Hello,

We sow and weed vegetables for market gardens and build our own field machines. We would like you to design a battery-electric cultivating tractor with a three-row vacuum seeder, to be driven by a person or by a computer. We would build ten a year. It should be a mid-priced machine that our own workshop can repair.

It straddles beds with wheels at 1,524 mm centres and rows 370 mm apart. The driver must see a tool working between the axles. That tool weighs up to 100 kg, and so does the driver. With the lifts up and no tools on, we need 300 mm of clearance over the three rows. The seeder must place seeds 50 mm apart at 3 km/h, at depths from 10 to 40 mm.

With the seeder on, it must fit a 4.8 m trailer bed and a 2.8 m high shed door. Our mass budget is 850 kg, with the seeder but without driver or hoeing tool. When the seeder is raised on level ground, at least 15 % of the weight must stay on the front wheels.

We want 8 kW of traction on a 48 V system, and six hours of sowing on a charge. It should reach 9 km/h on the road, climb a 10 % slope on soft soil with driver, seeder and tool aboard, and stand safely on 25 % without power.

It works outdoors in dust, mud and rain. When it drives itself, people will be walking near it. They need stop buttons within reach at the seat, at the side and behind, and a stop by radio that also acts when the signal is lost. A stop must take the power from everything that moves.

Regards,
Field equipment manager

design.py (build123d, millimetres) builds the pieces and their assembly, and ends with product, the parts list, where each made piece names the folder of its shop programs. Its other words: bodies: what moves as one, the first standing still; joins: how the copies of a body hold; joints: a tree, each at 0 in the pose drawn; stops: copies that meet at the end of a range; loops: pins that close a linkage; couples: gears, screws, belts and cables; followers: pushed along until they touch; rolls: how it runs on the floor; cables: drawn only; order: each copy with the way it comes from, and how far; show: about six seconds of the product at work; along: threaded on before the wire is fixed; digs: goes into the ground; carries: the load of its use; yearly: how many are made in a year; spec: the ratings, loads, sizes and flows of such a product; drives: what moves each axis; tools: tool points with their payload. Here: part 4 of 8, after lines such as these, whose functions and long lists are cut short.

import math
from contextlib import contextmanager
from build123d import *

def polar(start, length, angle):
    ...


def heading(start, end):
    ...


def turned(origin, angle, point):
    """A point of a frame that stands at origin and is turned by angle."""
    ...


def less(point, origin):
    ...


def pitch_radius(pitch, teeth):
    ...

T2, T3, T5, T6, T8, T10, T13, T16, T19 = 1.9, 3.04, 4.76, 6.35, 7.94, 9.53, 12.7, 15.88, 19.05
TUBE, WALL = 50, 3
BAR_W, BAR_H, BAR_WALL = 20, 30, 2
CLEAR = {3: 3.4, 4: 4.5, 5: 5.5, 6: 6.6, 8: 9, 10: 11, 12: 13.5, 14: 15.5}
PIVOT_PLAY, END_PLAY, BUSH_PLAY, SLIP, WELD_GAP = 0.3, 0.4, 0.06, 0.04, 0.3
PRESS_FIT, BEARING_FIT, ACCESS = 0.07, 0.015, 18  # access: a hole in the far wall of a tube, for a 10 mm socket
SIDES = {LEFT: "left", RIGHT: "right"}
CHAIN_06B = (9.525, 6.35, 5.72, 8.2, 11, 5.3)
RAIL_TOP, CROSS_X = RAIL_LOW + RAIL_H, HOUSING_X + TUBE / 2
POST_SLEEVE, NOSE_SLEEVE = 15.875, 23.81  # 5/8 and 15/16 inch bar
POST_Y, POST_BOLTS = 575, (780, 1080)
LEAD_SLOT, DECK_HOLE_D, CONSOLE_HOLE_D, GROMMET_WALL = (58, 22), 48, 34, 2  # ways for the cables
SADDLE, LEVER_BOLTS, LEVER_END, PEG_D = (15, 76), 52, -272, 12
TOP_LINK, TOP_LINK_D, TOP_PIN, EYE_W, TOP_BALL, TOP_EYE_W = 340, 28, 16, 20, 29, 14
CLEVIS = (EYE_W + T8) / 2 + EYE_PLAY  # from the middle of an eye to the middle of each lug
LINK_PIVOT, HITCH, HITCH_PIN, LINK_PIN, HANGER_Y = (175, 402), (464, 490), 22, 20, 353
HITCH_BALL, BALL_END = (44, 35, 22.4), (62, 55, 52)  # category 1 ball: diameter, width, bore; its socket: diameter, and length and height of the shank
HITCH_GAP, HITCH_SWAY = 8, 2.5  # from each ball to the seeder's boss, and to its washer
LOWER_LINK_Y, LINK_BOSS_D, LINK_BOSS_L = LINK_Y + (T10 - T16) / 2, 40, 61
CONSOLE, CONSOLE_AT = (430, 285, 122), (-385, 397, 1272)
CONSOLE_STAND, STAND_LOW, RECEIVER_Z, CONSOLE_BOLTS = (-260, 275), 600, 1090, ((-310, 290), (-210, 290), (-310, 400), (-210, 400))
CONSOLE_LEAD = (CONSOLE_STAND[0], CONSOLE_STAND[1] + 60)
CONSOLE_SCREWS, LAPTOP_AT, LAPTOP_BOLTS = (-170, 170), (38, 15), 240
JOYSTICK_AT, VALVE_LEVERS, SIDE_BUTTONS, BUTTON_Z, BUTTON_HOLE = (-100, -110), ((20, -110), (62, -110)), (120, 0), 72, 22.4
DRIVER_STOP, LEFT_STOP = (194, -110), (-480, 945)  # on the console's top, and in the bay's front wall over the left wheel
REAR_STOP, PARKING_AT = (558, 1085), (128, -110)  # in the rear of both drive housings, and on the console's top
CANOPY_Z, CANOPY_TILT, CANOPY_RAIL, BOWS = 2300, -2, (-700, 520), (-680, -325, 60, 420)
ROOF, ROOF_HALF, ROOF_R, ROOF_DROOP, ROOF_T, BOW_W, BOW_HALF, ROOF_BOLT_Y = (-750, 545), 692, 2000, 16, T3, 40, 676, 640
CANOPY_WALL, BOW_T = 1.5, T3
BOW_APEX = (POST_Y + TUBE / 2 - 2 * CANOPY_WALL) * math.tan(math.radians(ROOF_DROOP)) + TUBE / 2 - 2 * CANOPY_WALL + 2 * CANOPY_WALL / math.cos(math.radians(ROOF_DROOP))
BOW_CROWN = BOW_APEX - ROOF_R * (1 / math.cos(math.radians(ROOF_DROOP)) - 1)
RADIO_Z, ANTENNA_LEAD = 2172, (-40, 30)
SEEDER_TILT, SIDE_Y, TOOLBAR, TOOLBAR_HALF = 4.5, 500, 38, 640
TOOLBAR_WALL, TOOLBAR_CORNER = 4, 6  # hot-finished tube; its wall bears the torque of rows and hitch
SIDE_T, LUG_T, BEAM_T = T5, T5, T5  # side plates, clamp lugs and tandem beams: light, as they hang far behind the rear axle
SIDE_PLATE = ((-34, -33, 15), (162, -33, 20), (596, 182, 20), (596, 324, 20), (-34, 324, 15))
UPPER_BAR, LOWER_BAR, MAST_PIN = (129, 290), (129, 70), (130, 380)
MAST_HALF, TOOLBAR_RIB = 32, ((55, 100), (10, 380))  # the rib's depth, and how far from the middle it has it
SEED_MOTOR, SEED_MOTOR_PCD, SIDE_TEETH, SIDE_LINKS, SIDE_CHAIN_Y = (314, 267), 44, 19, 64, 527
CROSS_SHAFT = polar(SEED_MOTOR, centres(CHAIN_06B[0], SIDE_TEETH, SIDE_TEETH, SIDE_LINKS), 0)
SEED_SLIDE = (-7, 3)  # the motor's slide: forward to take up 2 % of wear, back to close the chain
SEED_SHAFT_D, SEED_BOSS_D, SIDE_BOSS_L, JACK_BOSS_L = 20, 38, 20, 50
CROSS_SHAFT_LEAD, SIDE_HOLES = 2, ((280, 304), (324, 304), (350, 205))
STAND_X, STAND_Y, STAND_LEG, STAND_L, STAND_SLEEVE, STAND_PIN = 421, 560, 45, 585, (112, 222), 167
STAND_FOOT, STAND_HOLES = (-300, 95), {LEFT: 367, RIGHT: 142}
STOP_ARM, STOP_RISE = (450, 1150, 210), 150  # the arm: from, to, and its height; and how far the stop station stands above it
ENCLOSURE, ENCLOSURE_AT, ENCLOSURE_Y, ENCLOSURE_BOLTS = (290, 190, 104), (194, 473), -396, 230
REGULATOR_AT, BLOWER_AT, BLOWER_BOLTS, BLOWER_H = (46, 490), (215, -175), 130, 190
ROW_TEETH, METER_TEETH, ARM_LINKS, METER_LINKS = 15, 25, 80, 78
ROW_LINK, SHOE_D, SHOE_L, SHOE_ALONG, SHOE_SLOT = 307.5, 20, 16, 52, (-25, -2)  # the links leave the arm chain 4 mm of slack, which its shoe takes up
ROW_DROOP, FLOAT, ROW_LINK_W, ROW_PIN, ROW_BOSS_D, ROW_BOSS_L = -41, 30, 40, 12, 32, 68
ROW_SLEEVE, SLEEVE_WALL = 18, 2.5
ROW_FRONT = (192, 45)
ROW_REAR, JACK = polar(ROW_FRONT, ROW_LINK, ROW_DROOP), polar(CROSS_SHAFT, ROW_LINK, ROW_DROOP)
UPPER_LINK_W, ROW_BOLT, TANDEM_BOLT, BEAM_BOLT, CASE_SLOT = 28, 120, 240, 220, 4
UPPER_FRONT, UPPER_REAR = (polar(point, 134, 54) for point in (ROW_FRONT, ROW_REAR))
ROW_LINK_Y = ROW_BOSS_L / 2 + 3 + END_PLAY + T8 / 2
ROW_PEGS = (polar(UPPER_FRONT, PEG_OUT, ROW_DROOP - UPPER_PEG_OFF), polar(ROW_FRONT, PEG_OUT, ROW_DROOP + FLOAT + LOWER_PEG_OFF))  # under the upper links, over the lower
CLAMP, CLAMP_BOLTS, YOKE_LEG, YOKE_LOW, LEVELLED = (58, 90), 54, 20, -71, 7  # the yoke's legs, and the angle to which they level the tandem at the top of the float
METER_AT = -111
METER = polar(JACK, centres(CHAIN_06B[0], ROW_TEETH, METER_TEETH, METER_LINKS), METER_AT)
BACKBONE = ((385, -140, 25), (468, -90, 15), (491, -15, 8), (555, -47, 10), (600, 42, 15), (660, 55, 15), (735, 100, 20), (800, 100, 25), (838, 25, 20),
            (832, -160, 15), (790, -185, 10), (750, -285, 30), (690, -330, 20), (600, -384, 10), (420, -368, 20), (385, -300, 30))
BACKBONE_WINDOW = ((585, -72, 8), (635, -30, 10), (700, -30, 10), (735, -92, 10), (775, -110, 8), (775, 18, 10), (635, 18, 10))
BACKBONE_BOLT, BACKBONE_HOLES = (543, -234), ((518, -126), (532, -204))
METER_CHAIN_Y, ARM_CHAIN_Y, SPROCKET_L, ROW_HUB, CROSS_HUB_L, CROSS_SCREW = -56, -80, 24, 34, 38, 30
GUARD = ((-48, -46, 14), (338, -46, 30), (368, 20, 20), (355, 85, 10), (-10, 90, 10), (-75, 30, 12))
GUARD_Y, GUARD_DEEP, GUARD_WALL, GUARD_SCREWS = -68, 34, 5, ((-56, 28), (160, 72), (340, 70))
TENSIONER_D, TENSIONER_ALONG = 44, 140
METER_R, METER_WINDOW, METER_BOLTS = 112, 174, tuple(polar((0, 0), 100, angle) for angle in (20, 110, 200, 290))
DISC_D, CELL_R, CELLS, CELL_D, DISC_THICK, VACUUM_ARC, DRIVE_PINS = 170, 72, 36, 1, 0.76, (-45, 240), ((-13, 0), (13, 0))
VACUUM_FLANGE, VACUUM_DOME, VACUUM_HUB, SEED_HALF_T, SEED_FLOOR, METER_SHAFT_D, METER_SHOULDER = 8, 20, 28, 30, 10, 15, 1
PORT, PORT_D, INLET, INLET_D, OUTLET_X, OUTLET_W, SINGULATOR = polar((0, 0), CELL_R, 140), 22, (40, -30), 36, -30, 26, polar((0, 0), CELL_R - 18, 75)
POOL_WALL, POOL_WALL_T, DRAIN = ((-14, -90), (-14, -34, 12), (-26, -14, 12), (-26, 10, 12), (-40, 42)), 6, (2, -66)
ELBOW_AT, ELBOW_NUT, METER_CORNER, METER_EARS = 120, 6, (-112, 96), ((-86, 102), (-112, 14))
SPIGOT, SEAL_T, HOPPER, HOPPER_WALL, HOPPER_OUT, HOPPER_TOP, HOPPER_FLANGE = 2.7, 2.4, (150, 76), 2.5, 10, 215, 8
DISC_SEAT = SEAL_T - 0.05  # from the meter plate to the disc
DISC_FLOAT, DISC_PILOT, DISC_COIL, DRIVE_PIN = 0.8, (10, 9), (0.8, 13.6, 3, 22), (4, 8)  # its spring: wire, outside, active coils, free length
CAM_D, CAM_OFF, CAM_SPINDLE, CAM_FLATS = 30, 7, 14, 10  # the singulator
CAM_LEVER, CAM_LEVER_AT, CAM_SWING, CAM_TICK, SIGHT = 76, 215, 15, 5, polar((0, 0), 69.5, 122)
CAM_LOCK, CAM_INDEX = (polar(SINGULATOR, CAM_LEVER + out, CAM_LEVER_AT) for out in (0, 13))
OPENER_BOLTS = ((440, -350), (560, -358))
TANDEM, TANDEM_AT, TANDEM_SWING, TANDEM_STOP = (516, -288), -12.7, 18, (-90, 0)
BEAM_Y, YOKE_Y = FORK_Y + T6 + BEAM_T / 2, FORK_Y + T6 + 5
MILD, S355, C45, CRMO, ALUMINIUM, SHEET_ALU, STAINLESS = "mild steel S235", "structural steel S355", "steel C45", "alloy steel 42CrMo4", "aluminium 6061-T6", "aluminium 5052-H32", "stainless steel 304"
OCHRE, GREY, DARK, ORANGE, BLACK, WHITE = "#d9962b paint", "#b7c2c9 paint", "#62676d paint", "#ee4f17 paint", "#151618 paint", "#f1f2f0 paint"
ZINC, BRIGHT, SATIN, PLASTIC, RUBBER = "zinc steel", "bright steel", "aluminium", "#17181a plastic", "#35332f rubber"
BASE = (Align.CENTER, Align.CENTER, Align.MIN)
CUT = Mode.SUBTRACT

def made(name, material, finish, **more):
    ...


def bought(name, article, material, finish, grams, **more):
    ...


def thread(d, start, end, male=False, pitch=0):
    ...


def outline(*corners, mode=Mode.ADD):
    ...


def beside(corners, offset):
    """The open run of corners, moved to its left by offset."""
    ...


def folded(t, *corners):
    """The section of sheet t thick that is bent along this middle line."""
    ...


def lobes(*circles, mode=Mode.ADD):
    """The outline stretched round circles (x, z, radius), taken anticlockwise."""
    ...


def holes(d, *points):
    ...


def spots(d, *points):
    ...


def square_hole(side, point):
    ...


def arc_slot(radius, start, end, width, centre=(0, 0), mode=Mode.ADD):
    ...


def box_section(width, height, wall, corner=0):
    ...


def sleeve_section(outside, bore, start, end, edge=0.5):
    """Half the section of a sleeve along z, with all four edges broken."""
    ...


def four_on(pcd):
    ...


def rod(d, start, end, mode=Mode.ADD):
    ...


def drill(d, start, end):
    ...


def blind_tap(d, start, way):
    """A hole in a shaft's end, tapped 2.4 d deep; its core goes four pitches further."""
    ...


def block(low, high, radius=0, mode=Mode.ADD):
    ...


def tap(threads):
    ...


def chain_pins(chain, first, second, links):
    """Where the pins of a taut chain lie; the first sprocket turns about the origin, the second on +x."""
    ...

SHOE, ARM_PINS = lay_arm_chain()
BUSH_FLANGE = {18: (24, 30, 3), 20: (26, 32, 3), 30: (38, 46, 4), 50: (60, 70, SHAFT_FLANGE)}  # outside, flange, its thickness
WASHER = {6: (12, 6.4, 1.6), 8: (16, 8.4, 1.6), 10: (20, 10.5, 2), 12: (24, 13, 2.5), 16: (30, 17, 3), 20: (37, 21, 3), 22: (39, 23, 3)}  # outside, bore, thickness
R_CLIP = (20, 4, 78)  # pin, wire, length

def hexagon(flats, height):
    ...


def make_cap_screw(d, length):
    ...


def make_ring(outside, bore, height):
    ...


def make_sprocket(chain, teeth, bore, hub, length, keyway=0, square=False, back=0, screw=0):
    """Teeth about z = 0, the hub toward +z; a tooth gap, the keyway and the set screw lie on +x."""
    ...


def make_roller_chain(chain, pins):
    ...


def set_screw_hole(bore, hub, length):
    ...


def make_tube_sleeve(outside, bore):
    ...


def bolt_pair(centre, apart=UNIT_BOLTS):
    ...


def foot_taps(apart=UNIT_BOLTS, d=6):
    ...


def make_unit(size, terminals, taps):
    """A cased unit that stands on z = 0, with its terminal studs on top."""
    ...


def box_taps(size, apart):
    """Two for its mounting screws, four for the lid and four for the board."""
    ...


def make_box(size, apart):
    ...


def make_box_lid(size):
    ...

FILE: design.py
@made("Console tray", MILD, WHITE)
def make_console_tray():
    y = CONSOLE[1] / 2 - T2 - T3 / 2 - 0.1
    with BuildPart() as tray:
        with BuildSketch(Plane.YZ):
            folded(T3, (-y, 30), (-y, T3 / 2), (y, T3 / 2), (y, 30))
        extrude(amount=CONSOLE[0] / 2, both=True)
        with BuildSketch():
            spots(CLEAR[8], *(less(bolt, CONSOLE_AT) for bolt in CONSOLE_BOLTS))
            spots(CONSOLE_HOLE_D, less(CONSOLE_LEAD, CONSOLE_AT))
        extrude(amount=T3, mode=CUT)
        for x in CONSOLE_SCREWS:
            drill(CLEAR[5], (x, -CONSOLE[1], 20), (x, CONSOLE[1], 20))
    return tray.part


@made("Console end", MILD, WHITE)
def make_console_end():
    y, top = CONSOLE[1] / 2 - T2 - T3 - 0.1, CONSOLE[2] - T2 - 0.2
    with BuildPart() as end:
        with BuildSketch(Plane.YZ):
            outline((-y, T3, 3.6), (y, T3, 3.6), (y, top, 3), (-y, top, 3))
        extrude(amount=T2 / 2, both=True)
    return end.part


@made("Console cover", MILD, WHITE)
def make_console_cover():
    y, top = CONSOLE[1] / 2 - T2 / 2, CONSOLE[2] - T2 / 2
    with BuildPart() as cover:
        with BuildSketch(Plane.YZ):
            folded(T2, (-y, 0), (-y, top), (y, top), (y, 0))
        extrude(amount=CONSOLE[0] / 2, both=True)
        with BuildSketch(Plane.XY.offset(top - T2)):
            spots(BUTTON_HOLE, JOYSTICK_AT, DRIVER_STOP, PARKING_AT, *VALVE_LEVERS)
            spots(CLEAR[6], *bolt_pair(LAPTOP_AT, LAPTOP_BOLTS))
            spots(20, LAPTOP_AT)
        extrude(amount=2 * T2, mode=CUT)
        for x in CONSOLE_SCREWS:
            drill(CLEAR[5], (x, -CONSOLE[1], 20), (x, CONSOLE[1], 20))
        for x in SIDE_BUTTONS:
            drill(BUTTON_HOLE, (x, y - T2, BUTTON_Z), (x, y + T2, BUTTON_Z))
    return cover.part


LAPTOP = "rugged navigation computer, 15 inch screen, 12 V 45 W, in a pale case"
LAPTOP_LID = Plane((0, 44, 26), x_dir=(1, 0, 0), z_dir=(0, -math.cos(math.radians(12)), math.sin(math.radians(12))))


@bought("Laptop case", LAPTOP, "plastic", "#d9d8d2 plastic", 1800, threads=foot_taps(LAPTOP_BOLTS))
def make_laptop_case():
    with BuildPart() as case:
        block((-190, -95, 0), (190, 95, 26), 4)
        with BuildSketch(LAPTOP_LID):
            outline((-186, -6), (186, -6), (186, 236, 6), (-186, 236, 6))
        extrude(amount=-24)
        tap(foot_taps(LAPTOP_BOLTS))
    return case.part


@bought("Laptop", LAPTOP, "plastic and glass", "#202226 plastic", 2100)
def make_laptop():
    with BuildPart() as laptop:
        block((-165, -88, 26), (165, 40, 38), 3)
        with BuildSketch(LAPTOP_LID):
            outline((-165, 4), (165, 4), (165, 214, 6), (-165, 214, 6))
        extrude(amount=12)
        with BuildSketch(LAPTOP_LID.offset(12)):
            outline((-150, 32), (150, 32), (150, 198), (-150, 198))
        extrude(amount=-2, mode=CUT)
    return laptop.part


NECK = [thread(22, (0, 0, 0), (0, 0, -14), True)]


def make_panel_control(*profile):
    """A control for a 22 mm panel hole; profile is what stands above the panel."""
    with BuildPart() as control:
        with BuildSketch(Plane.XZ):
            outline((0, -42), (9.5, -42), (9.5, -14), (11, -14), (11, 0), *profile)
        revolve(axis=Axis.Z)
    return control.part


# One lies under the driver's right hand, one on the console's outer face, one over the left wheel and one on the rear of each drive housing
@bought("Stop button", "emergency stop button 22 mm, two break contacts 6 A", "plastic", "#c81e1e plastic", 60, threads=NECK)
def make_stop_button():
    return make_panel_control((15, 0), (15, 10), (10, 10), (10, 16), (20, 18), (20, 28, 6), (0, 31))


@bought("Key switch", "key switch 22 mm, off, manual and automatic, three contact blocks, 6 A", "zinc", "chrome", 80, threads=NECK)
def make_key_switch():
    with BuildPart() as switch:
        add(make_panel_control((15, 0), (15, 12, 2), (0, 12)))
        block((-10, -1.5, 11), (10, 1.5, 34), 1)
    return switch.part


@bought("Joystick", "Hall-effect joystick 22 mm, two axes, 5 V", "plastic", PLASTIC, 90, threads=NECK)
def make_joystick():
    return make_panel_control((26, 0), (26, 8), (17, 14), (19, 20), (9, 28), (11, 56, 5), (0, 56))


# The inverters then halt the motors and close the spring brakes
@bought("Parking switch", "selector switch 22 mm, two positions, two contacts 6 A", "plastic", PLASTIC, 45, threads=NECK)
def make_parking_switch():
    with BuildPart() as switch:
        add(make_panel_control((15, 0), (15, 10, 2), (0, 10)))
        block((-13, -3, 9), (13, 3, 20), 1)
    return switch.part


@bought("Lift switch", "lever switch 22 mm, raise, hold and lower, with ball knob", "plastic", PLASTIC, 70, threads=NECK)
def make_lift_switch():
    with BuildPart() as switch:
        add(make_panel_control((19, 0), (19, 16), (12, 30), (5, 36), (5, 60), (0, 60)))
        with Locations((0, 0, 68)):
            Sphere(15)
    return switch.part


@bought("Panel nut", "panel nut M22 x 1.5", "plastic", PLASTIC, 4, threads=[thread(22, (0, 0, 0), (0, 0, 6))])
def make_panel_nut():
    with BuildPart() as nut:
        with BuildSketch():
            RegularPolygon(13.5, 6, major_radius=False)
            Circle(11, mode=CUT)
        extrude(amount=6)
    return nut.part


# The positioning receiver hangs on the console's stand
@bought("Receiver", "RTK satellite receiver with inertial sensor, 12 V 4 W", "aluminium", WHITE, 650, threads=foot_taps())
def make_receiver():
    return make_unit((150, 50, 96), [], foot_taps())


# ---------------------------------------------------------------- canopy; its origin is between the rails, over the posts

STEEL_FINISH = "#8c8f90 steel"


def make_post(radio):
    height = CANOPY_Z - RAIL_TOP - TUBE / 2 / math.cos(math.radians(CANOPY_TILT))
    with BuildPart() as post:
        with BuildSketch():
            box_section(TUBE, TUBE, WALL)
        extrude(amount=height + TUBE)
        split(bisect_by=Plane((0, 0, height), z_dir=Vector(0, 0, -1).rotate(Axis.Y, -CANOPY_TILT)))
        for z in POST_BOLTS:
            drill(math.ceil(POST_SLEEVE), (-TUBE, 0, z - RAIL_TOP), (TUBE, 0, z - RAIL_TOP))
        for z, _ in radio:
            drill(ACCESS, (-TUBE, 0, z - RAIL_TOP), (0, 0, z - RAIL_TOP))
            drill(CLEAR[6], (0, 0, z - RAIL_TOP), (TUBE, 0, z - RAIL_TOP))
    return post.part


# It keeps the bolt from crushing the post
@made("Post sleeve", MILD, STEEL_FINISH)
def make_post_sleeve():
    return make_tube_sleeve(POST_SLEEVE, CLEAR[10])


@made("Left post", S355, STEEL_FINISH)
def make_left_post():
    return make_post([])


@made("Right post", S355, STEEL_FINISH)
def make_right_post():
    return make_post(bolt_pair((RADIO_Z, 0)))


@made("Canopy rail", MILD, BLACK)
def make_canopy_rail():
    with BuildPart() as rail:
        with BuildSketch(Plane.YZ.offset(CANOPY_RAIL[0])):
            box_section(TUBE, TUBE, CANOPY_WALL)
        extrude(amount=CANOPY_RAIL[1] - CANOPY_RAIL[0])
    return rail.part


@made("Canopy cross tube", MILD, BLACK)
def make_canopy_cross_tube():
    with BuildPart() as tube:
        with BuildSketch(Plane.XZ):
            box_section(TUBE, TUBE, CANOPY_WALL)
        extrude(amount=POST_Y - TUBE / 2, both=True)
    return tube.part


@made("King post", MILD, BLACK)
def make_king_post():
    with BuildPart() as post:
        with BuildSketch():
            box_section(BAR_H, BAR_W, BAR_WALL)
        extrude(amount=BOW_CROWN - BAR_H - TUBE / 2)
    return post.part


@made("Purlin", MILD, BLACK)
def make_purlin():
    with BuildPart() as purlin:
        with BuildSketch(Plane.YZ.offset(BOWS[0] - BOW_W / 2)):
            box_section(BAR_W, BAR_H, BAR_WALL)
        extrude(amount=BOWS[-1] - BOWS[0] + BOW_W)
        drill(CLEAR[8], (BOWS[2], 0, -BAR_H), (BOWS[2], 0, BAR_H))
    return purlin.part


def on_roof(y, above):
    """The point (y, z) on the straight edge of the roof, so far above the bows' underside."""
    return polar((y, BOW_APEX - abs(y) * math.tan(math.radians(ROOF_DROOP))), above, 90 - math.copysign(ROOF_DROOP, y))


def make_arc_sheet(t, above, half, start, end, bolts, crown):
    with BuildPart() as sheet:
        with BuildSketch(Plane.YZ.offset(start)):
            folded(t, on_roof(-half, above + t / 2), (0, BOW_APEX + (above + t / 2) / math.cos(math.radians(ROOF_DROOP)), ROOF_R + above + t / 2), on_roof(half, above + t / 2))
        extrude(amount=end - start, dir=(1, 0, 0))
        for x in bolts:
            for side in SIDES:
                drill(CLEAR[8], (x, *on_roof(side * ROOF_BOLT_Y, -1)), (x, *on_roof(side * ROOF_BOLT_Y, 10)))
        for x, y in crown:
            drill(CLEAR[8], (x, y, BOW_CROWN - 2), (x, y, BOW_CROWN + 10))
    return sheet.part


@made("Bow", MILD, BLACK)
def make_bow():
    return make_arc_sheet(BOW_T, 0, BOW_HALF, -BOW_W / 2, BOW_W / 2, [0], [(0, 0)])


@made("Roof", "ABS", "#15171c plastic")
def make_roof():
    return make_arc_sheet(ROOF_T, BOW_T, ROOF_HALF, *ROOF, BOWS, [(BOWS[2], 0), turned((BOWS[2], 0), 0, ANTENNA_LEAD)])


@bought("Roof washer", "large washer ISO 7093 M8, 24 x 2", "steel", ZINC, 6)
def make_roof_washer():
    return make_ring(24, 8.4, 2)


# The satellite antenna sits on the crown of the roof
@bought("Antenna", "multi-band satellite antenna with M8 foot", "plastic", PLASTIC, 380, threads=[thread(8, (0, 0, 0), (0, 0, 16))])
def make_antenna():
    with BuildPart() as antenna:
        with BuildSketch(Plane.XZ):
            outline((4, 0), (20, 0), (20, 6), (68, 8), (68, 18, 4), (40, 34, 40), (0, 36), (0, 16), (4, 16))
        revolve(axis=Axis.Z)
    return antenna.part


@bought("Radio", "correction and remote-stop radio with three aerials and two safety contacts, 12 V 6 W", "aluminium and plastic", PLASTIC, 700, threads=foot_taps())
def make_radio():
    """Its +x points up."""
    with BuildPart() as radio:
        block((-42, -20, 0), (42, 20, 44), 2)
        block((-65, -24, 40), (48, 24, 150), 4)
        for z in (58, 95, 132):
            rod(10, (40, 0, z), (92, 0, z))
        tap(foot_taps())
    return radio.part

# ---------------------------------------------------------------- seeder frame; plates have their origin on the hitch pins

SIDE_OUT, HITCH_BOSS_D, HITCH_LUG_Y, HITCH_LOCK, HITCH_BOLT_HOLE = SIDE_Y + T6, 40, 435, 40, 8.5
HITCH_BOSS_L = SIDE_OUT - LOWER_LINK_Y - HITCH_BALL[1] / 2 - HITCH_GAP
HITCH_HEAD, HITCH_WASHER = (32, 12), HITCH_BOSS_L + HITCH_GAP + HITCH_BALL[1] + HITCH_SWAY  # the head: across its flats, and its height
HITCH_STEP = HITCH_WASHER + WASHER[HITCH_PIN][2]  # beyond it a thinner pilot finds the link and takes the clip
HITCH_CLIP = HITCH_STEP + R_CLIP[1] / 2 + 0.6


@made("Side plate", MILD, GREY)
def make_side_plate():
    with BuildPart() as plate:
        with BuildSketch(Plane.XZ):
            outline(*SIDE_PLATE)
            square_hole(TOOLBAR, UPPER_BAR)
            square_hole(TOOLBAR, LOWER_BAR)
            holes(HITCH_BOSS_D + WELD_GAP, (0, 0))
            holes(SEED_BOSS_D + WELD_GAP, CROSS_SHAFT)
            with Locations((SEED_MOTOR[0] + sum(SEED_SLIDE) / 2, SEED_MOTOR[1])):
                SlotCenterToCenter(SEED_SLIDE[1] - SEED_SLIDE[0], 14, mode=CUT)
                with Locations(*four_on(SEED_MOTOR_PCD)):
                    SlotCenterToCenter(SEED_SLIDE[1] - SEED_SLIDE[0], CLEAR[5], mode=CUT)
            holes(CLEAR[5], *SIDE_HOLES)
        extrude(amount=SIDE_T / 2, both=True)
    return plate.part


@made("Toolbar", S355, GREY)
def make_toolbar():
    with BuildPart() as bar:
        with BuildSketch(Plane.XZ):
            box_section(TOOLBAR, TOOLBAR, TOOLBAR_WALL, TOOLBAR_CORNER)
        extrude(amount=TOOLBAR_HALF, both=True)
    return bar.part


# One lies flat behind the upper toolbar and one stands under it, as the top link pulls forward and, with the seeder raised, down
@made("Toolbar rib", S355, GREY)
def make_toolbar_rib():
    with BuildPart() as rib:
        with BuildSketch():
            half = [*TOOLBAR_RIB, (0, TOOLBAR_RIB[-1][1])]
            outline(*half, *((x, -y) for x, y in half[::-1]))
            with Locations((0, -CLEVIS), (0, CLEVIS)):
                Rectangle(2 * MAST_HALF - TOOLBAR, T8 + WELD_GAP, mode=CUT)
        extrude(amount=T8 / 2, both=True)
    return rib.part


@made("Hitch boss", S355, GREY)
def make_hitch_boss():
    with BuildPart() as boss:
        with BuildSketch(Plane.XZ):
            sleeve_section(HITCH_BOSS_D, HITCH_PIN + 0.5, 0, HITCH_BOSS_L)
        revolve(axis=Axis.Z)
        drill(HITCH_BOLT_HOLE, (-HITCH_BOSS_D, 0, HITCH_LOCK), (HITCH_BOSS_D, 0, HITCH_LOCK))
    return boss.part


@made("Hitch lug", MILD, GREY)
def make_hitch_lug():
    x, z = LOWER_BAR[0] - TOOLBAR / 2, LOWER_BAR[1] - TOOLBAR / 2
    with BuildPart() as lug:
        with BuildSketch(Plane.XZ):
            outline((-36, -32, 30), (30, -32, 30), (x + 32, z), (x, z), (x, z + 34), (-36, 30, 30))
            holes(HITCH_BOSS_D + WELD_GAP, (0, 0))
        extrude(amount=T10 / 2, both=True)
    return lug.part


def turned_hitch_pin():
    (flats, height), r, pilot, end = HITCH_HEAD, HITCH_PIN / 2, R_CLIP[0] / 2, -HITCH_CLIP - 12
    with BuildPart() as blank:
        with BuildSketch(Plane.XZ):
            outline((0, height), (flats / 2 - 0.5, height), (flats / 2 + 3, height - 2), (flats / 2 + 3, 0), (r, 0), (r, 1 - HITCH_STEP), (pilot, -HITCH_STEP), (pilot, end + 4), (pilot - 2, end), (0, end))
        revolve(axis=Axis.Z)
    return blank.part


# It is bolted in the seeder's boss; a washer and an R-clip keep the link on it, so both links share a side load
@made("Hitch pin", C45, ZINC)
def make_hitch_pin():
    blank = turned_hitch_pin()
    with BuildPart() as pin:
        add(blank)
        with BuildSketch():
            Circle(HITCH_HEAD[0])
            RegularPolygon(HITCH_HEAD[0] / 2, 6, major_radius=False, mode=CUT)
        extrude(amount=HITCH_HEAD[1], mode=CUT)
        drill(8, (-HITCH_PIN, 0, -HITCH_LOCK), (HITCH_PIN, 0, -HITCH_LOCK))
        drill(R_CLIP[1] + 0.5, (0, -HITCH_PIN, -HITCH_CLIP), (0, HITCH_PIN, -HITCH_CLIP))
    return pin.part


@made("Seeder mast", MILD, GREY)
def make_seeder_mast():
    rise = MAST_PIN[1] - UPPER_BAR[1]
    with BuildPart() as mast:
        with BuildSketch(Plane.XZ):
            outline((-MAST_HALF, -MAST_HALF, 12), (MAST_HALF, -MAST_HALF, 12), (26, rise + 24, 22), (-24, rise + 24, 22))
            square_hole(TOOLBAR, (0, 0))
            holes(TOP_PIN + PIVOT_PLAY, less(MAST_PIN, UPPER_BAR))
        extrude(amount=T8 / 2, both=True)
    return mast.part


def make_shaft_boss(length):
    with BuildPart() as boss:
        with BuildSketch(Plane.XZ):
            sleeve_section(SEED_BOSS_D, 23, 0, length)
        revolve(axis=Axis.Z)
    return boss.part


@made("Side boss", MILD, GREY)
def make_side_boss():
    return make_shaft_boss(SIDE_BOSS_L)


@made("Stand spacer", MILD, GREY)
def make_stand_spacer():
    with BuildPart() as spacer:
        with BuildSketch(Plane.XZ):
            box_section(TOOLBAR, TOOLBAR, WALL)
        extrude(amount=(STAND_Y - TUBE / 2 - SIDE_OUT) / 2, both=True)
    return spacer.part


@made("Stand sleeve", MILD, GREY)
def make_stand_sleeve():
    with BuildPart() as sleeve:
        with BuildSketch():
            box_section(TUBE, TUBE, 2)
        extrude(amount=(STAND_SLEEVE[1] - STAND_SLEEVE[0]) / 2, both=True)
        drill(12 + PIVOT_PLAY, (-TUBE, 0, 0), (TUBE, 0, 0))
    return sleeve.part


@made("Stand leg", MILD, GREY)
def make_stand_leg():
    with BuildPart() as leg:
        with BuildSketch():
            box_section(STAND_LEG, STAND_LEG, 2)
        extrude(amount=STAND_L)
        for z in (*STAND_HOLES.values(), STAND_L - 40):
            drill(12 + PIVOT_PLAY, (-TUBE, 0, z), (TUBE, 0, z))
    return leg.part


@made("Stand foot", MILD, GREY)
def make_stand_foot():
    with BuildPart() as foot:
        with BuildSketch(Plane.YZ.offset(STAND_FOOT[0] - STAND_LEG)):
            box_section(STAND_LEG, STAND_LEG, 2)
        extrude(amount=STAND_FOOT[1] - STAND_FOOT[0] + 2 * STAND_LEG)
        for end, way in zip(STAND_FOOT, (1, -1)):
            split(bisect_by=Plane((end, 0, -STAND_LEG / 2), z_dir=(way, 0, -1)))
    return foot.part


@made("Enclosure plate", MILD, GREY)
def make_enclosure_plate():
    x, z = ENCLOSURE_AT
    with BuildPart() as plate:
        with BuildSketch(Plane.XZ):
            outline((96, 258, 8), (170, 258, 8), (x + 30, 340, 10), (x + 30, z + 132, 8), (96, z + 132, 8), (96, 535, 8), (0, 535, 8), (0, 445, 8), (96, 445, 8))
            square_hole(TOOLBAR, UPPER_BAR)
            holes(CLEAR[6], *((x, level) for level, _ in bolt_pair((z, 0), ENCLOSURE_BOLTS)), *bolt_pair(REGULATOR_AT))
        extrude(amount=T5 / 2, both=True)
    return plate.part


@bought("Seeder enclosure", "sealed enclosure 290 x 190 x 104, IP66, with cable entries", "polycarbonate", "#f4f4f2 plastic", 900, threads=box_taps(ENCLOSURE, ENCLOSURE_BOLTS))
def make_seeder_enclosure():
    return make_box(ENCLOSURE, ENCLOSURE_BOLTS)


@bought("Seeder enclosure lid", "gasketed lid 290 x 190", "polycarbonate", "#f4f4f2 plastic", 270)
def make_seeder_enclosure_lid():
    return make_box_lid(ENCLOSURE)


STOP_STATION = "emergency stop station 68 x 68, IP66, two break contacts 6 A"
STATION_BOLTS, STATION_BOX = SIDE_HOLES[1][0] - SIDE_HOLES[0][0], (68, 52)
STATION_AT = (SIDE_HOLES[0][0] + STATION_BOLTS / 2, SIDE_HOLES[0][1] - STATION_BOLTS / 2)
STATION_TAPS = [thread(5, (x, y, 0), (x, y, 10)) for x, y in bolt_pair((0, -STATION_BOLTS / 2), STATION_BOLTS)]


# One is on the right side plate, for a helper who walks behind the wheels, and two are at the tail
@bought("Stop station", STOP_STATION, "polycarbonate", "#e9c21a plastic", 130, threads=STATION_TAPS)
def make_stop_station():
    side, height = STATION_BOX
    with BuildPart() as station:
        block((-side / 2, -side / 2, 0), (side / 2, side / 2, height), 4)
        drill(22, (0, 0, 8), (0, 0, height))
        tap(STATION_TAPS)
    return station.part


# One on each side plate carries a stop station back to the seeder's tail
@made("Stop arm", MILD, GREY)
def make_stop_arm():
    with BuildPart() as arm:
        with BuildSketch(Plane.YZ):
            box_section(BAR_W, BAR_H, BAR_WALL)
        extrude(amount=STOP_ARM[1] - STOP_ARM[0])
    return arm.part


@made("Stop plate", MILD, GREY)
def make_stop_plate():
    """Its origin is behind the middle of the stop station."""
    half, low = STATION_BOX[0] / 2, -STOP_RISE - BAR_H / 2
    with BuildPart() as plate:
        with BuildSketch(Plane.YZ):
            outline((-half, low, 4), (half, low, 4), (half, half, 4), (-half, half, 4))
            holes(CLEAR[5], *bolt_pair((0, -STATION_BOLTS / 2), STATION_BOLTS))
        extrude(amount=T5)
    return plate.part


@bought("Stop station button", STOP_STATION, "plastic", "#c81e1e plastic", 60)
def make_stop_station_button():
    return make_stop_button()


HOSE_D, HOSE_BORE, MANIFOLD_Z, MANIFOLD_OUT, MANIFOLD_Y, REGULATOR_SPIGOT = 32, 28, 82, 75, (-42, 0, 42), (18, -150, 34)
HOSE_GRIP, CLIP_BACK, ELBOW_TIP = 0.4, 20, (56, 0, 20)
SPIGOTS = (*((MANIFOLD_OUT, y, 1) for y in MANIFOLD_Y), (-120, MANIFOLD_Y[0], -1))  # the tip of each, and its way along x
REGULATOR = "vacuum regulator 20 to 80 mbar, with filter and silencer"


@bought("Regulator", REGULATOR, "aluminium", SATIN, 900, threads=foot_taps())
def make_regulator():
    with BuildPart() as regulator:
        block((-58, -48, 0), (52, 48, 60), 2)
        rod(20, (-8, 0, 50), (-8, 0, 70))
        with BuildSketch(Plane.XY.offset(68)):
            with Locations((-8, 0)):
                Circle(31)
        extrude(amount=20)
        fillet(regulator.faces().sort_by(Axis.Z)[-1].edges(), 3)
        for y in (5, -38):  # the cover's screws
            rod(8, (44, y, 58), (44, y, 62))
            drill(3, (44, y, 60), (44, y, 62))
        x, end, z = REGULATOR_SPIGOT
        rod(34, (x, -40, z), (x, end + 40, z))
        rod(42, (x, end + 66, z), (x, end + 40, z))
        rod(HOSE_BORE, (x, -40, z), (x, end, z))
        drill(HOSE_BORE - 6, (x, -40, z), (x, end, z))
        tap(foot_taps())
    return regulator.part


@bought("Regulator filter", REGULATOR, "plastic", PLASTIC, 300)
def make_regulator_filter():
    with BuildPart() as can:
        with BuildSketch(Plane.XZ):
            outline((0, 0), (22, 0), (22, 14), (36, 18, 5), (36, 78), (38, 78), (38, 94, 6), (0, 96))
        revolve(axis=Axis.Z)
        block((34, -9, 24), (41, 9, 36), 2)  # the wire catch of its lid
        for y in (-6, 6):
            rod(3, (38, y, 30), (38, y, 86))
    return can.part


BLOWER_SEAT = UPPER_BAR[1] + TOOLBAR / 2 + T5


@made("Blower platform", MILD, GREY)
def make_blower_platform():
    with BuildPart() as platform:
        with BuildSketch():
            outline((UPPER_BAR[0] - 15 - BLOWER_AT[0], -100, 4), (70, -100, 30), (70, 100, 30), (UPPER_BAR[0] - 15 - BLOWER_AT[0], 100, 4))
            holes(CLEAR[8], *((y, x) for x, y in bolt_pair((0, 0), BLOWER_BOLTS)))
        extrude(amount=T5)
    return platform.part


BLOWER_TAPS = [*foot_taps(BLOWER_BOLTS, 8), *(thread(5, (x, y, BLOWER_H), (x, y, BLOWER_H - 10)) for x, y in bolt_pair((0, 0), 76))]


# The blower and its manifold stand behind the enclosure
@bought("Blower", "brushless side-channel blower 12 V 300 W, 70 mbar, with speed input", "aluminium", "#8fa6b8 paint", 5200, threads=BLOWER_TAPS)
def make_blower():
    with BuildPart() as blower:
        with BuildSketch(Plane.XZ):
            outline((0, 0), (78, 0), (78, 14), (56, 16), (56, 84), (98, 88, 22), (98, 150, 26), (52, 156), (48, BLOWER_H), (22, BLOWER_H), (22, 120), (0, 120))
        revolve(axis=Axis.Z)
        rod(44, (70, 0, 118), (70, -120, 118))
        drill(38, (70, -70, 118), (70, -120, 118))
        tap(BLOWER_TAPS)
    return blower.part


@made("Manifold", "PA12", PLASTIC)
def make_manifold():
    """It stands on the blower's inlet; three spigots point to the rows, and one forward to the regulator."""
    with BuildPart() as manifold:
        with BuildSketch():
            lobes((0, -38, 9), (0, 38, 9))
            Circle(30)
            holes(CLEAR[5], (0, -38), (0, 38))
        extrude(amount=6)
        rod(50, (0, 0, 0), (0, 0, MANIFOLD_Z - 20))
        block((-74, -64, MANIFOLD_Z - 22), (28, 64, MANIFOLD_Z + 22), 12)
        for tip, y, way in SPIGOTS:
            rod(HOSE_BORE, (0, y, MANIFOLD_Z), (tip, y, MANIFOLD_Z))
            rod(HOSE_BORE + 1, (tip - 12 * way, y, MANIFOLD_Z), (tip - 6 * way, y, MANIFOLD_Z))
        block((-71, -61, MANIFOLD_Z - 19), (25, 61, MANIFOLD_Z + 19), 9, CUT)
        drill(44, (0, 0, 0), (0, 0, MANIFOLD_Z))
        for tip, y, _ in SPIGOTS:
            drill(HOSE_BORE - 6, (0, y, MANIFOLD_Z), (tip, y, MANIFOLD_Z))
    return manifold.part


# It ends the ribbed hose, and is drawn at its free size; its origin is under the clip
@bought("Hose cuff", "rubber cuff for 32 mm suction hose", "EPDM rubber", "black rubber", 6)
def make_hose_cuff():
    with BuildPart() as cuff:
        rod(HOSE_D, (0, 0, -6), (0, 0, CLIP_BACK))
        drill(HOSE_BORE - HOSE_GRIP, (0, 0, -6), (0, 0, CLIP_BACK))
    return cuff.part


@bought("Hose clip", "worm-drive hose clip DIN 3017, 25 to 40, 9 wide", "stainless steel", "stainless steel", 18)
def make_hose_clip():
    with BuildPart() as clip:
        rod(HOSE_D + 1.6, (0, 0, -4.5), (0, 0, 4.5))
        rod(9, (HOSE_D / 2 + 4.5, -9, 0), (HOSE_D / 2 + 4.5, 12, 0))
        drill(HOSE_D - HOSE_GRIP, (0, 0, -5), (0, 0, 5))
    return clip.part


@bought("Hose strap", "hook-and-loop cinch strap, 25 wide", "fabric", PLASTIC, 15)
def make_hose_strap():
    """It bundles the three hoses, which lie side by side along y and run along x."""
    across_hoses = MANIFOLD_Y[-1] - MANIFOLD_Y[0]
    with BuildPart() as strap:
        with BuildSketch(Plane.YZ):
            SlotCenterToCenter(across_hoses, HOSE_D + 3)
            with Locations((-21, HOSE_D / 2 + 3)):
                RectangleRounded(30, 6, 2)
            SlotCenterToCenter(across_hoses, HOSE_D, mode=CUT)
        extrude(amount=12.5, both=True)
    return strap.part


SEED_DRIVE = "brushless planetary gear motor 56 mm, 12 V 60 W, 60 rpm, 8 N m, with built-in driver and encoder"
SEED_MOTOR_TAPS = [thread(5, (x, y, 0), (x, y, -10)) for x, y in four_on(SEED_MOTOR_PCD)]

# The gearmotor lies behind the left side plate
@bought("Seed motor", SEED_DRIVE, "steel", DARK, 1500, threads=SEED_MOTOR_TAPS)
def make_seed_motor():
    with BuildPart() as motor:
        rod(32, (0, 0, 0), (0, 0, 4))
        rod(56, (0, 0, 0), (0, 0, -61.5))
        rod(52, (0, 0, 0), (0, 0, -153.5))
        drill(12.1, (0, 0, 4), (0, 0, -20))
        drill(36, (0, 0, -14), (0, 0, -24))
        tap(SEED_MOTOR_TAPS)
    return motor.part


# It takes the motor's spigot, so that the motor can slide on the side plate
@made("Seed motor plate", MILD, GREY)
def make_seed_motor_plate():
    with BuildPart() as plate:
        with BuildSketch():
            RectangleRounded(58, 58, 10)
            holes(32.2, (0, 0))
            holes(CLEAR[5], *four_on(SEED_MOTOR_PCD))
        extrude(amount=T6)
    return plate.part


@bought("Seed motor shaft", SEED_DRIVE, "steel", BRIGHT, 110)
def make_seed_motor_shaft():
    with BuildPart() as shaft:
        rod(12, (0, 0, -15), (0, 0, 32))
        rod(35, (0, 0, -14.1), (0, 0, -23.9))
        block((5, -6, 8), (6, 6, 32), mode=CUT)  # the flat for the set screw
    return shaft.part


SIDE_HUB = SIDE_CHAIN_Y + CHAIN_06B[5] / 2 - SIDE_OUT - 1.5 - END_PLAY


@bought("Motor sprocket", "sprocket 06B-1, 19 teeth, bore 12", C45, ZINC, 190, threads=set_screw_hole(12, 32, SIDE_HUB))
def make_motor_sprocket():
    return make_sprocket(CHAIN_06B, SIDE_TEETH, 12, 32, SIDE_HUB)


@bought("Shaft sprocket", "sprocket 06B-1, 19 teeth, bore 20", C45, "blackened steel", 200, threads=set_screw_hole(SEED_SHAFT_D, 40, SIDE_HUB))
def make_shaft_sprocket():
    return make_sprocket(CHAIN_06B, SIDE_TEETH, SEED_SHAFT_D, 40, SIDE_HUB)


@bought("Side chain", "roller chain 06B-1, simplex, 64 pitches", "steel", "steel", 250)
def make_side_chain():
    return make_roller_chain(CHAIN_06B, chain_pins(CHAIN_06B, SIDE_TEETH, SIDE_TEETH, SIDE_LINKS))


@made("Cross shaft", C45, BRIGHT)
def make_cross_shaft():
    with BuildPart() as shaft:
        rod(SEED_SHAFT_D, (0, -SIDE_CHAIN_Y - 4, 0), (0, SIDE_OUT + 18, 0))
        chamfer(shaft.edges().filter_by(GeomType.CIRCLE), CROSS_SHAFT_LEAD)
    return shaft.part


# ---------------------------------------------------------------- row unit; y runs from the middle of its backbone

CLAMP_BACK = LOWER_BAR[0] + TOOLBAR / 2 + T13


# Each row is clamped to the lower toolbar. This plate is a yoke over the front press wheel: the tandem's beams meet its legs while the
# wheel is still 6 mm clear of the clamp, and further rise levels the tandem or lifts the seeder
@made("Clamp back", MILD, ORANGE)
def make_clamp_back():
    top, low, inner, outer = CLAMP[1] / 2, YOKE_LOW - LOWER_BAR[1], YOKE_Y - YOKE_LEG / 2, YOKE_Y + YOKE_LEG / 2
    half = [(inner, -top, 6), (inner, low, 2), (outer, low, 2), (outer, -top + 22, 20), (CLAMP[0] / 2, top, 10)]
    with BuildPart() as yoke:
        with BuildSketch(Plane.YZ):
            outline(*half, *((-y, z, radius) for y, z, radius in half[::-1]))
            holes(12, (0, -CLAMP_BOLTS / 2), (0, CLAMP_BOLTS / 2))
        extrude(amount=T13)
    return yoke.part


@made("Clamp front", MILD, ORANGE)
def make_clamp_front():
    with BuildPart() as plate:
        with BuildSketch(Plane.YZ):
            RectangleRounded(*CLAMP, 4)
            holes(CLEAR[12], (0, -CLAMP_BOLTS / 2), (0, CLAMP_BOLTS / 2))
        extrude(amount=T10)
    return plate.part


@made("Clamp lug", MILD, ORANGE)
def make_clamp_lug():
    """Its origin is on the lower link's pivot."""
    low, high, upper = (less(point, ROW_FRONT) for point in (*ROW_PEGS, UPPER_FRONT))
    x, z = less((CLAMP_BACK, LOWER_BAR[1]), ROW_FRONT)
    with BuildPart() as lug:
        with BuildSketch(Plane.XZ):
            outline((x, z - CLAMP[1] / 2), (20, -26, 20), (low[0] + 18, low[1] - 8, 12), (upper[0] + 34, upper[1] + 16, 22), (upper[0] - 8, upper[1] + 32, 22), (x, z + CLAMP[1] / 2))
            holes(ROW_BOSS_D + WELD_GAP, (0, 0), upper)
            holes(PEG_D + WELD_GAP, low, high)
        extrude(amount=LUG_T / 2, both=True)
    return lug.part


@made("Float stop", S355, ORANGE)
def make_float_stop():
    with BuildPart() as peg:
        Cylinder(PEG_D / 2, 2 * ROW_LINK_Y + T8 + 2)
    return peg.part


def make_pivot_boss(length, outside=ROW_BOSS_D, pin=ROW_SLEEVE):
    r, seat, half = outside / 2, BUSH_FLANGE[pin][0] / 2, length / 2
    end = [(pin / 2 + 0.5, half - 18), (seat, half - 18), (seat, half - 0.5), (seat + 0.5, half), (r - 0.5, half), (r, half - 0.5)]
    with BuildPart() as boss:
        with BuildSketch(Plane.XZ):
            outline(*end, *((x, -z) for x, z in end[::-1]))
        revolve(axis=Axis.Z)
    return boss.part


TANDEM_BOSS_L = 2 * (BEAM_Y - BEAM_T / 2 - END_PLAY - BUSH_FLANGE[ROW_SLEEVE][2])


@made("Link boss", MILD, ORANGE)
def make_link_boss():
    return make_pivot_boss(ROW_BOSS_L)


@made("Tandem boss", MILD, ORANGE)
def make_tandem_boss():
    return make_pivot_boss(TANDEM_BOSS_L)


def make_pivot_sleeve(length):
    """It is cut from drawn precision tube."""
    with BuildPart() as sleeve:
        with BuildSketch():
            Circle(ROW_SLEEVE / 2)
            Circle(ROW_SLEEVE / 2 - SLEEVE_WALL, mode=CUT)
        extrude(amount=length / 2, both=True)
    return sleeve.part


# The bolt clamps both link plates on it, and the bushes run on it with their end play; the lower links are welded up on two of them
@made("Link sleeve", S355, BRIGHT)
def make_link_sleeve():
    return make_pivot_sleeve(2 * ROW_LINK_Y - T8)


# Likewise between the tandem's beams, at the pivot and at the stop
@made("Tandem sleeve", S355, BRIGHT)
def make_tandem_sleeve():
    return make_pivot_sleeve(2 * BEAM_Y - BEAM_T)


@made("Jack boss", MILD, ORANGE)
def make_jack_boss():
    return make_shaft_boss(JACK_BOSS_L)


def make_link_plate(width):
    with BuildPart() as link:
        with BuildSketch(Plane.XZ):
            SlotCenterPoint((ROW_LINK / 2, 0), (0, 0), width)
            holes(ROW_PIN + PIVOT_PLAY, (0, 0), (ROW_LINK, 0))
        extrude(amount=T8 / 2, both=True)
    return link.part


@made("Row link", MILD, ORANGE)
def make_row_link():
    return make_link_plate(ROW_LINK_W)


# A pair of them completes the row's parallelogram, and so keeps the arm chain's centres
@made("Upper link", MILD, ORANGE)
def make_upper_link():
    return make_link_plate(UPPER_LINK_W)


@made("Link web", MILD, ORANGE)
def make_link_web():
    with BuildPart() as web:
        with BuildSketch():
            Rectangle(120, 2 * ROW_LINK_Y - T8)
        extrude(amount=T6 / 2, both=True)
    return web.part


TENSIONER = turned(JACK, METER_AT, (TENSIONER_ALONG, -pitch_radius(CHAIN_06B[0], ROW_TEETH) - TENSIONER_ALONG * (METER_TEETH - ROW_TEETH) * CHAIN_06B[0] / math.tau / math.dist(JACK, METER) - CHAIN_06B[3] / 2 - TENSIONER_D / 2 - 0.1))
STOP_R = -TANDEM_STOP[0]


@made("Backbone", MILD, ORANGE)
def make_backbone():
    with BuildPart() as backbone:
        with BuildSketch(Plane.XZ):
            outline(*BACKBONE)
            outline(*BACKBONE_WINDOW, mode=CUT)
            holes(METER_WINDOW, METER)
            with Locations((METER[0] + OUTLET_X, METER[1] - 150)):  # the seed falls through this slot
                Rectangle(OUTLET_W, 200, mode=CUT)
            holes(8, *(turned(METER, 0, bolt) for bolt in METER_BOLTS))
            holes(ROW_BOSS_D + WELD_GAP, ROW_REAR, UPPER_REAR, TANDEM)
            holes(CLEAR[8], BACKBONE_BOLT)
            holes(CLEAR[6], *BACKBONE_HOLES)
            holes(SEED_BOSS_D + WELD_GAP, JACK)
            holes(CLEAR[10], *OPENER_BOLTS)
            with Locations(polar(TENSIONER, 4, METER_AT + 90)):
                SlotCenterToCenter(8, CLEAR[8], rotation=METER_AT + 90, mode=CUT)
            arc_slot(STOP_R, 180 + TANDEM_AT + 0.1, 180 + TANDEM_AT + TANDEM_SWING - 0.1, ROW_SLEEVE + PIVOT_PLAY, TANDEM, CUT)
        extrude(amount=T6 / 2, both=True)
    return backbone.part


@made("Row chain case", "HDPE", PLASTIC)
def make_row_chain_case():
    """A guard that rides on the two shafts; a slot leaves it free to swell. Its origin is on the cross shaft, in its back; it is open toward +z."""
    bearing = GUARD_Y - ARM_CHAIN_Y - CHAIN_06B[5] / 2 - END_PLAY
    with BuildPart() as case:
        with BuildSketch():
            outline(*GUARD)
        extrude(amount=GUARD_DEEP)
        with BuildSketch(Plane.XY.offset(GUARD_WALL)):
            outline((-40, -36, 20), (340, -36, 20), (352, 52, 16), (-40, 52, 20))
        extrude(amount=GUARD_DEEP, mode=CUT)
        for width, mode in ((32, Mode.ADD), (SEED_SHAFT_D + 0.2, CUT)):
            with BuildSketch():
                Circle(width / 2)
                with Locations((ROW_LINK, 0)):
                    SlotCenterToCenter(CASE_SLOT, width)
            extrude(amount=bearing, mode=mode)
        with BuildSketch():
            SlotCenterPoint((SHOE_ALONG, sum(SHOE_SLOT) / 2), (SHOE_ALONG, SHOE_SLOT[1]), CLEAR[8])
        extrude(amount=GUARD_WALL, mode=CUT)
        for x, y in GUARD_SCREWS:
            drill(5, (x, y, GUARD_DEEP), (x, y, GUARD_DEEP - 14))
            drill(4.2, (x, y, GUARD_DEEP), (x, y, GUARD_DEEP - 18))
    return case.part


# It is set from behind the case; its travel takes up more than the half link that is taken out of a worn chain
@made("Chain shoe", "acetal (POM)", "#dcdcda plastic")
def make_chain_shoe():
    return make_ring(SHOE_D, 8, SHOE_L)


@made("Row chain cover", SHEET_ALU, BLACK)
def make_row_chain_cover():
    with BuildPart() as cover:
        with BuildSketch():
            outline(*GUARD)
            holes(ROW_HUB + 2, (0, 0))
            holes(CLEAR[5], *GUARD_SCREWS)
        extrude(amount=T2)
    return cover.part


JACK_END = METER_CHAIN_Y - CHAIN_06B[5] / 2 + SPROCKET_L + END_PLAY + 1.5  # where the jack boss begins


# One chain runs to it inside the case, and another from it to the meter
@made("Jack shaft", C45, BRIGHT)
def make_jack_shaft():
    with BuildPart() as shaft:
        rod(SEED_SHAFT_D, (0, ARM_CHAIN_Y - 20, 0), (0, JACK_END + JACK_BOSS_L + 17, 0))
    return shaft.part


@bought("Row sprocket", "sprocket 06B-1, 15 teeth, bore 20", C45, "blackened steel", 120, threads=set_screw_hole(SEED_SHAFT_D, ROW_HUB, SPROCKET_L))
def make_row_sprocket():
    return make_sprocket(CHAIN_06B, ROW_TEETH, SEED_SHAFT_D, ROW_HUB, SPROCKET_L)


# Its hub stands out through the cover, which centres it for the cross shaft; the set screw is tightened from outside
@bought("Cross sprocket", "sprocket 06B-1, 15 teeth, long hub, bore 20", C45, "blackened steel", 190, threads=set_screw_hole(SEED_SHAFT_D, ROW_HUB, 2 * CROSS_SCREW))
def make_cross_sprocket():
    return make_sprocket(CHAIN_06B, ROW_TEETH, SEED_SHAFT_D, ROW_HUB, CROSS_HUB_L, screw=CROSS_SCREW)


@bought("Meter sprocket", "sprocket 06B-1, 25 teeth, bore 15", C45, "blackened steel", 310, threads=set_screw_hole(METER_SHAFT_D, 36, SPROCKET_L))
def make_meter_sprocket():
    return make_sprocket(CHAIN_06B, METER_TEETH, METER_SHAFT_D, 36, SPROCKET_L)


@bought("Arm chain", "roller chain 06B-1, simplex, 80 pitches", "steel", "steel", 310)
def make_arm_chain():
    return make_roller_chain(CHAIN_06B, ARM_PINS)


@bought("Meter chain", "roller chain 06B-1, simplex, 78 pitches", "steel", "steel", 300)
def make_meter_chain():
    return make_roller_chain(CHAIN_06B, chain_pins(CHAIN_06B, ROW_TEETH, METER_TEETH, METER_LINKS))


TENSIONER_L = -METER_CHAIN_Y - T6 / 2 + 8


# It presses on the slack side of the chain
@made("Chain tensioner", "acetal (POM)", "#dcdcda plastic")
def make_chain_tensioner():
    with BuildPart() as tensioner:
        with BuildSketch(Plane.XZ):
            r = TENSIONER_D / 2
            outline((4.25, 0), (13, 0), (13, TENSIONER_L - 16), (r, TENSIONER_L - 16), (r, TENSIONER_L - 2), (r - 2, TENSIONER_L), (4.25, TENSIONER_L))
        revolve(axis=Axis.Z)
    return tensioner.part


# ---------------------------------------------------------------- seed meter; each piece has its origin on the shaft, and +z points to the chain

METER_FACE = -T6 / 2 - T3  # where the vacuum half begins
BEARING_6002 = (15, 32, 9)


@made("Meter plate", SHEET_ALU, SATIN)
def make_meter_plate():
    with BuildPart() as plate:
        with BuildSketch():
            Circle(METER_R)
            outline((70, -88), (160, -88, 6), (160, 4, 6), (70, 4))
            outline((0, METER_CORNER[1]), (*METER_CORNER, 4), (METER_CORNER[0], 40, 4), (0, 40))
            spots(26, *METER_EARS)
            holes(42, (0, 0))
            holes(CLEAR[8], *METER_BOLTS, METER_EARS[0])
            arc_slot(CELL_R, *VACUUM_ARC, 14, mode=CUT)
        extrude(amount=T3)
    return plate.part


# The disc floats against it, dusted with graphite, and the vacuum draws it tight on both sides of the slot
@made("Meter seal", "rubber NBR", "black rubber")
def make_meter_seal():
    with BuildPart() as seal:
        with BuildSketch():
            Circle(DISC_D / 2)
            Circle(CELL_R - 18, mode=CUT)
            arc_slot(CELL_R, *VACUUM_ARC, 10, mode=CUT)
        extrude(amount=SEAL_T)
    return seal.part


@made("Vacuum half", ALUMINIUM, SATIN)
def make_vacuum_half():
    seat, width = (BEARING_6002[1] - BEARING_FIT) / 2, BEARING_6002[2]
    with BuildPart() as half:
        with BuildSketch(Plane.XZ):
            outline((seat + 0.5, 0), (METER_R, 0), (METER_R, VACUUM_FLANGE - 1), (METER_R - 1, VACUUM_FLANGE), (92, VACUUM_FLANGE), (88, VACUUM_DOME), (46, VACUUM_DOME), (40, VACUUM_HUB), (seat + 0.5, VACUUM_HUB),
                    (seat, VACUUM_HUB - 0.5), (seat, VACUUM_HUB - width), (14, VACUUM_HUB - width), (14, METER_SHOULDER + width), (seat, METER_SHOULDER + width), (seat, 0.5))
        revolve(axis=Axis.Z)
        with BuildSketch():
            spots(CLEAR[8], *METER_BOLTS)
            spots(PORT_D, PORT)
        extrude(amount=VACUUM_HUB, mode=CUT)
    return half.part


METER_BACK = DISC_SEAT + T3 + METER_SHOULDER
METER_FLANGE = METER_BACK - 1.5


def turned_meter_shaft():
    """Its origin is in the plane of the seal."""
    r, pilot, end = METER_SHAFT_D / 2 + 0.005, DISC_PILOT[0] / 2, -METER_CHAIN_Y - T6 / 2 + DISC_SEAT + 5
    with BuildPart() as blank:
        with BuildSketch(Plane.XZ):
            outline((0, -DISC_PILOT[1]), (pilot - 0.4, -DISC_PILOT[1]), (pilot, 0.4 - DISC_PILOT[1]), (pilot, DISC_FLOAT), (19, DISC_FLOAT), (19, METER_FLANGE), (9.5, METER_FLANGE),
                    (9.5, METER_BACK), (r, METER_BACK), (r, end - 1), (r - 1, end), (0, end))
        revolve(axis=Axis.Z)
    return blank.part


# The disc slides on its pilot and two drive pins, clear of its flange, and so finds a seal of any thickness
@made("Meter shaft", STAINLESS, BRIGHT)
def make_meter_shaft():
    blank = turned_meter_shaft()
    with BuildPart() as shaft:
        add(blank)
        blind_tap(5, (0, 0, -DISC_PILOT[1]), (0, 0, 1))
        for x, y in DRIVE_PINS:
            drill(DRIVE_PIN[0] - 0.02, (x, y, 0), (x, y, METER_BACK))
    return shaft.part


def make_dowel(d, length):
    with BuildPart() as dowel:
        Cylinder(d / 2, length, align=BASE)
        chamfer(dowel.edges().filter_by(GeomType.CIRCLE), 0.1 * d)
    return dowel.part


# It holds the disc on the seal with 9 N until the vacuum builds up
@made("Seed disc spring", STAINLESS, "stainless steel")
def make_seed_disc_spring():
    wire, outside = DISC_COIL[:2]
    return make_ring(outside, outside - 2 * wire, DISC_PILOT[1] - DISC_THICK)


# One keeps the disc's spring on, and one locks the singulator's lever
@bought("Thumb screw", "flat knurled thumb screw DIN 653 M5 x 10", STAINLESS, "stainless steel", 11, threads=[thread(5, (0, 0, 0), (0, 0, -10), True)])
def make_thumb_screw():
    with BuildPart() as screw:
        Cylinder(10, 4, align=BASE)
        chamfer(screw.edges().filter_by(GeomType.CIRCLE), 0.4)
        rod(5, (0, 0, 0), (0, 0, -10))
    return screw.part


# Four of them hold the vacuum half to the backbone for good; their ends are the studs for seed half and hopper
@bought("Meter screw", "socket head cap screw DIN 912 M8 x 70, fully threaded", "steel 8.8", ZINC, 30, threads=[thread(8, (0, 0, 0), (0, 0, -70), True)])
def make_meter_screw():
    return make_cap_screw(8, 70)


def make_knurled_nut(d):
    with BuildPart() as nut:
        with BuildSketch(Plane.XZ):
            outline((d / 2, 0), (d, 0), (d, 1.3 * d), (2 * d, 1.3 * d), (2 * d, 2.3 * d), (d / 2, 2.3 * d))
        revolve(axis=Axis.Z)
    return nut.part


# The vacuum holds one seed on each cell
@made("Seed disc", STAINLESS, "stainless steel")
def make_seed_disc():
    with BuildPart() as disc:
        with BuildSketch():
            Circle(DISC_D / 2)
            with PolarLocations(CELL_R, CELLS):
                Circle(CELL_D / 2, mode=CUT)
            holes(DRIVE_PIN[0] + 0.3, *DRIVE_PINS)
            holes(DISC_PILOT[0] + 0.2, (0, 0))
        extrude(amount=DISC_THICK)
    return disc.part


# A wall, 56 higher than the inlet, parts the pool of seed from the outlet and leads doubles back to it; its foot wipes the cells
@made("Seed half", "HDPE", PLASTIC)
def make_seed_half():
    """Its origin is in the face that bears on the backbone."""
    floor, r = SEED_FLOOR - SEED_HALF_T, METER_WINDOW / 2
    with BuildPart() as half:
        with BuildSketch():
            Circle(METER_R)
            holes(CLEAR[8], *METER_BOLTS)
        extrude(amount=-SEED_HALF_T)
        rod(2 * r - 0.6, (0, 0, 0), (0, 0, SPIGOT))
        with BuildSketch(Plane.XY.offset(floor)) as room:
            Circle(r - 6)
            outline(*beside(POOL_WALL, POOL_WALL_T / 2), *beside(POOL_WALL, -POOL_WALL_T / 2)[::-1], mode=CUT)
            holes(POOL_WALL_T, POOL_WALL[-1])
            fillet([corner for corner in room.vertices() if corner.Y < -60], 5)
        extrude(amount=SEED_HALF_T, mode=CUT)
        with BuildSketch(Plane.XY.offset(-4)):
            with Locations((OUTLET_X - 1, -r + 6)):
                RectangleRounded(OUTLET_W - 4, 40, 5)
        extrude(amount=SEED_HALF_T, mode=CUT)
        with BuildSketch():
            spots(INLET_D, INLET)
            spots(PORT_D, DRAIN, SIGHT)
            spots(5, CAM_LOCK)
            spots(CAM_SPINDLE + 0.5, SINGULATOR)
        extrude(amount=-SEED_HALF_T, mode=CUT)
        drill(2, (*CAM_INDEX, -SEED_HALF_T), (*CAM_INDEX, 2 - SEED_HALF_T))  # the lever's ticks are read against it
    return half.part


# It lets the pool out, for a change of seed
@bought("Drain plug", "screw plug M22 x 1.5", "polyamide", PLASTIC, 6, threads=[thread(PORT_D, (0, 0, 0), (0, 0, -SEED_FLOOR), True)])
def make_drain_plug():
    with BuildPart() as plug:
        rod(PORT_D, (0, 0, 0), (0, 0, -SEED_FLOOR))
        rod(27, (0, 0, 0), (0, 0, 5))
        block((-9, -1.5, 2), (9, 1.5, 5), mode=CUT)
    return plug.part


# It shows the cells that have passed the singulator
@bought("Sight glass", "sight glass M22 x 1.5", "clear polyamide", "clear", 6, threads=[thread(PORT_D, (0, 0, 0), (0, 0, -SEED_FLOOR), True)])
def make_sight_glass():
    head = hexagon(24, 6)
    with BuildPart() as glass:
        rod(PORT_D, (0, 0, 0), (0, 0, -SEED_FLOOR))
        add(head)
        drill(16, (0, 0, 2 - SEED_FLOOR), (0, 0, 6))
    return glass.part


SINGULATOR_L = SEED_HALF_T - SEED_FLOOR + SPIGOT


# Its eccentric rim passes the cells before they reach the top, and knocks doubles off into the pool; its spindle stands out through the seed half
@made("Singulator", "PA12", "white plastic")
def make_singulator():
    """Its origin is on the spindle, in the seed room's floor; the lever lies along x."""
    end = -SEED_FLOOR - T2 + 0.3
    with BuildPart() as singulator:
        with BuildSketch():
            spots(CAM_D, polar((0, 0), CAM_OFF, heading((0, 0), SINGULATOR) + 90 - CAM_LEVER_AT))
        extrude(amount=SINGULATOR_L)
        with BuildSketch():
            Circle(CAM_SPINDLE / 2)
        extrude(amount=-SEED_FLOOR)
        with BuildSketch(Plane.XY.offset(-SEED_FLOOR)):
            Circle(CAM_SPINDLE / 2)
            Rectangle(CAM_SPINDLE + 2, CAM_FLATS, mode=Mode.INTERSECT)
        extrude(amount=end + SEED_FLOOR)
        drill(3.8, (0, 0, end), (0, 0, end + 15))
    return singulator.part


# It reaches out from behind the hopper, and moves the singulator's rim by 1.8 mm each way while the disc turns
@made("Singulator lever", STAINLESS, "stainless steel")
def make_singulator_lever():
    with BuildSketch(mode=Mode.PRIVATE) as seat:
        Circle(CAM_SPINDLE / 2 + 0.15)
        Rectangle(CAM_SPINDLE + 2, CAM_FLATS + 0.3, mode=Mode.INTERSECT)
    with BuildPart() as lever:
        with BuildSketch():
            Circle(12)
            Rectangle(CAM_LEVER, 12, align=(Align.MIN, Align.CENTER))
            arc_slot(CAM_LEVER, -CAM_SWING - 2, CAM_SWING + 2, 18)
            arc_slot(CAM_LEVER, -CAM_SWING, CAM_SWING, CLEAR[5], mode=CUT)
            with PolarLocations(CAM_LEVER + 9, 2 * CAM_SWING // CAM_TICK + 1, -CAM_SWING, 2 * CAM_SWING, endpoint=True):
                Rectangle(4, 2, mode=CUT)
            add(seat.sketch, mode=CUT)
        extrude(amount=T2)
    return lever.part
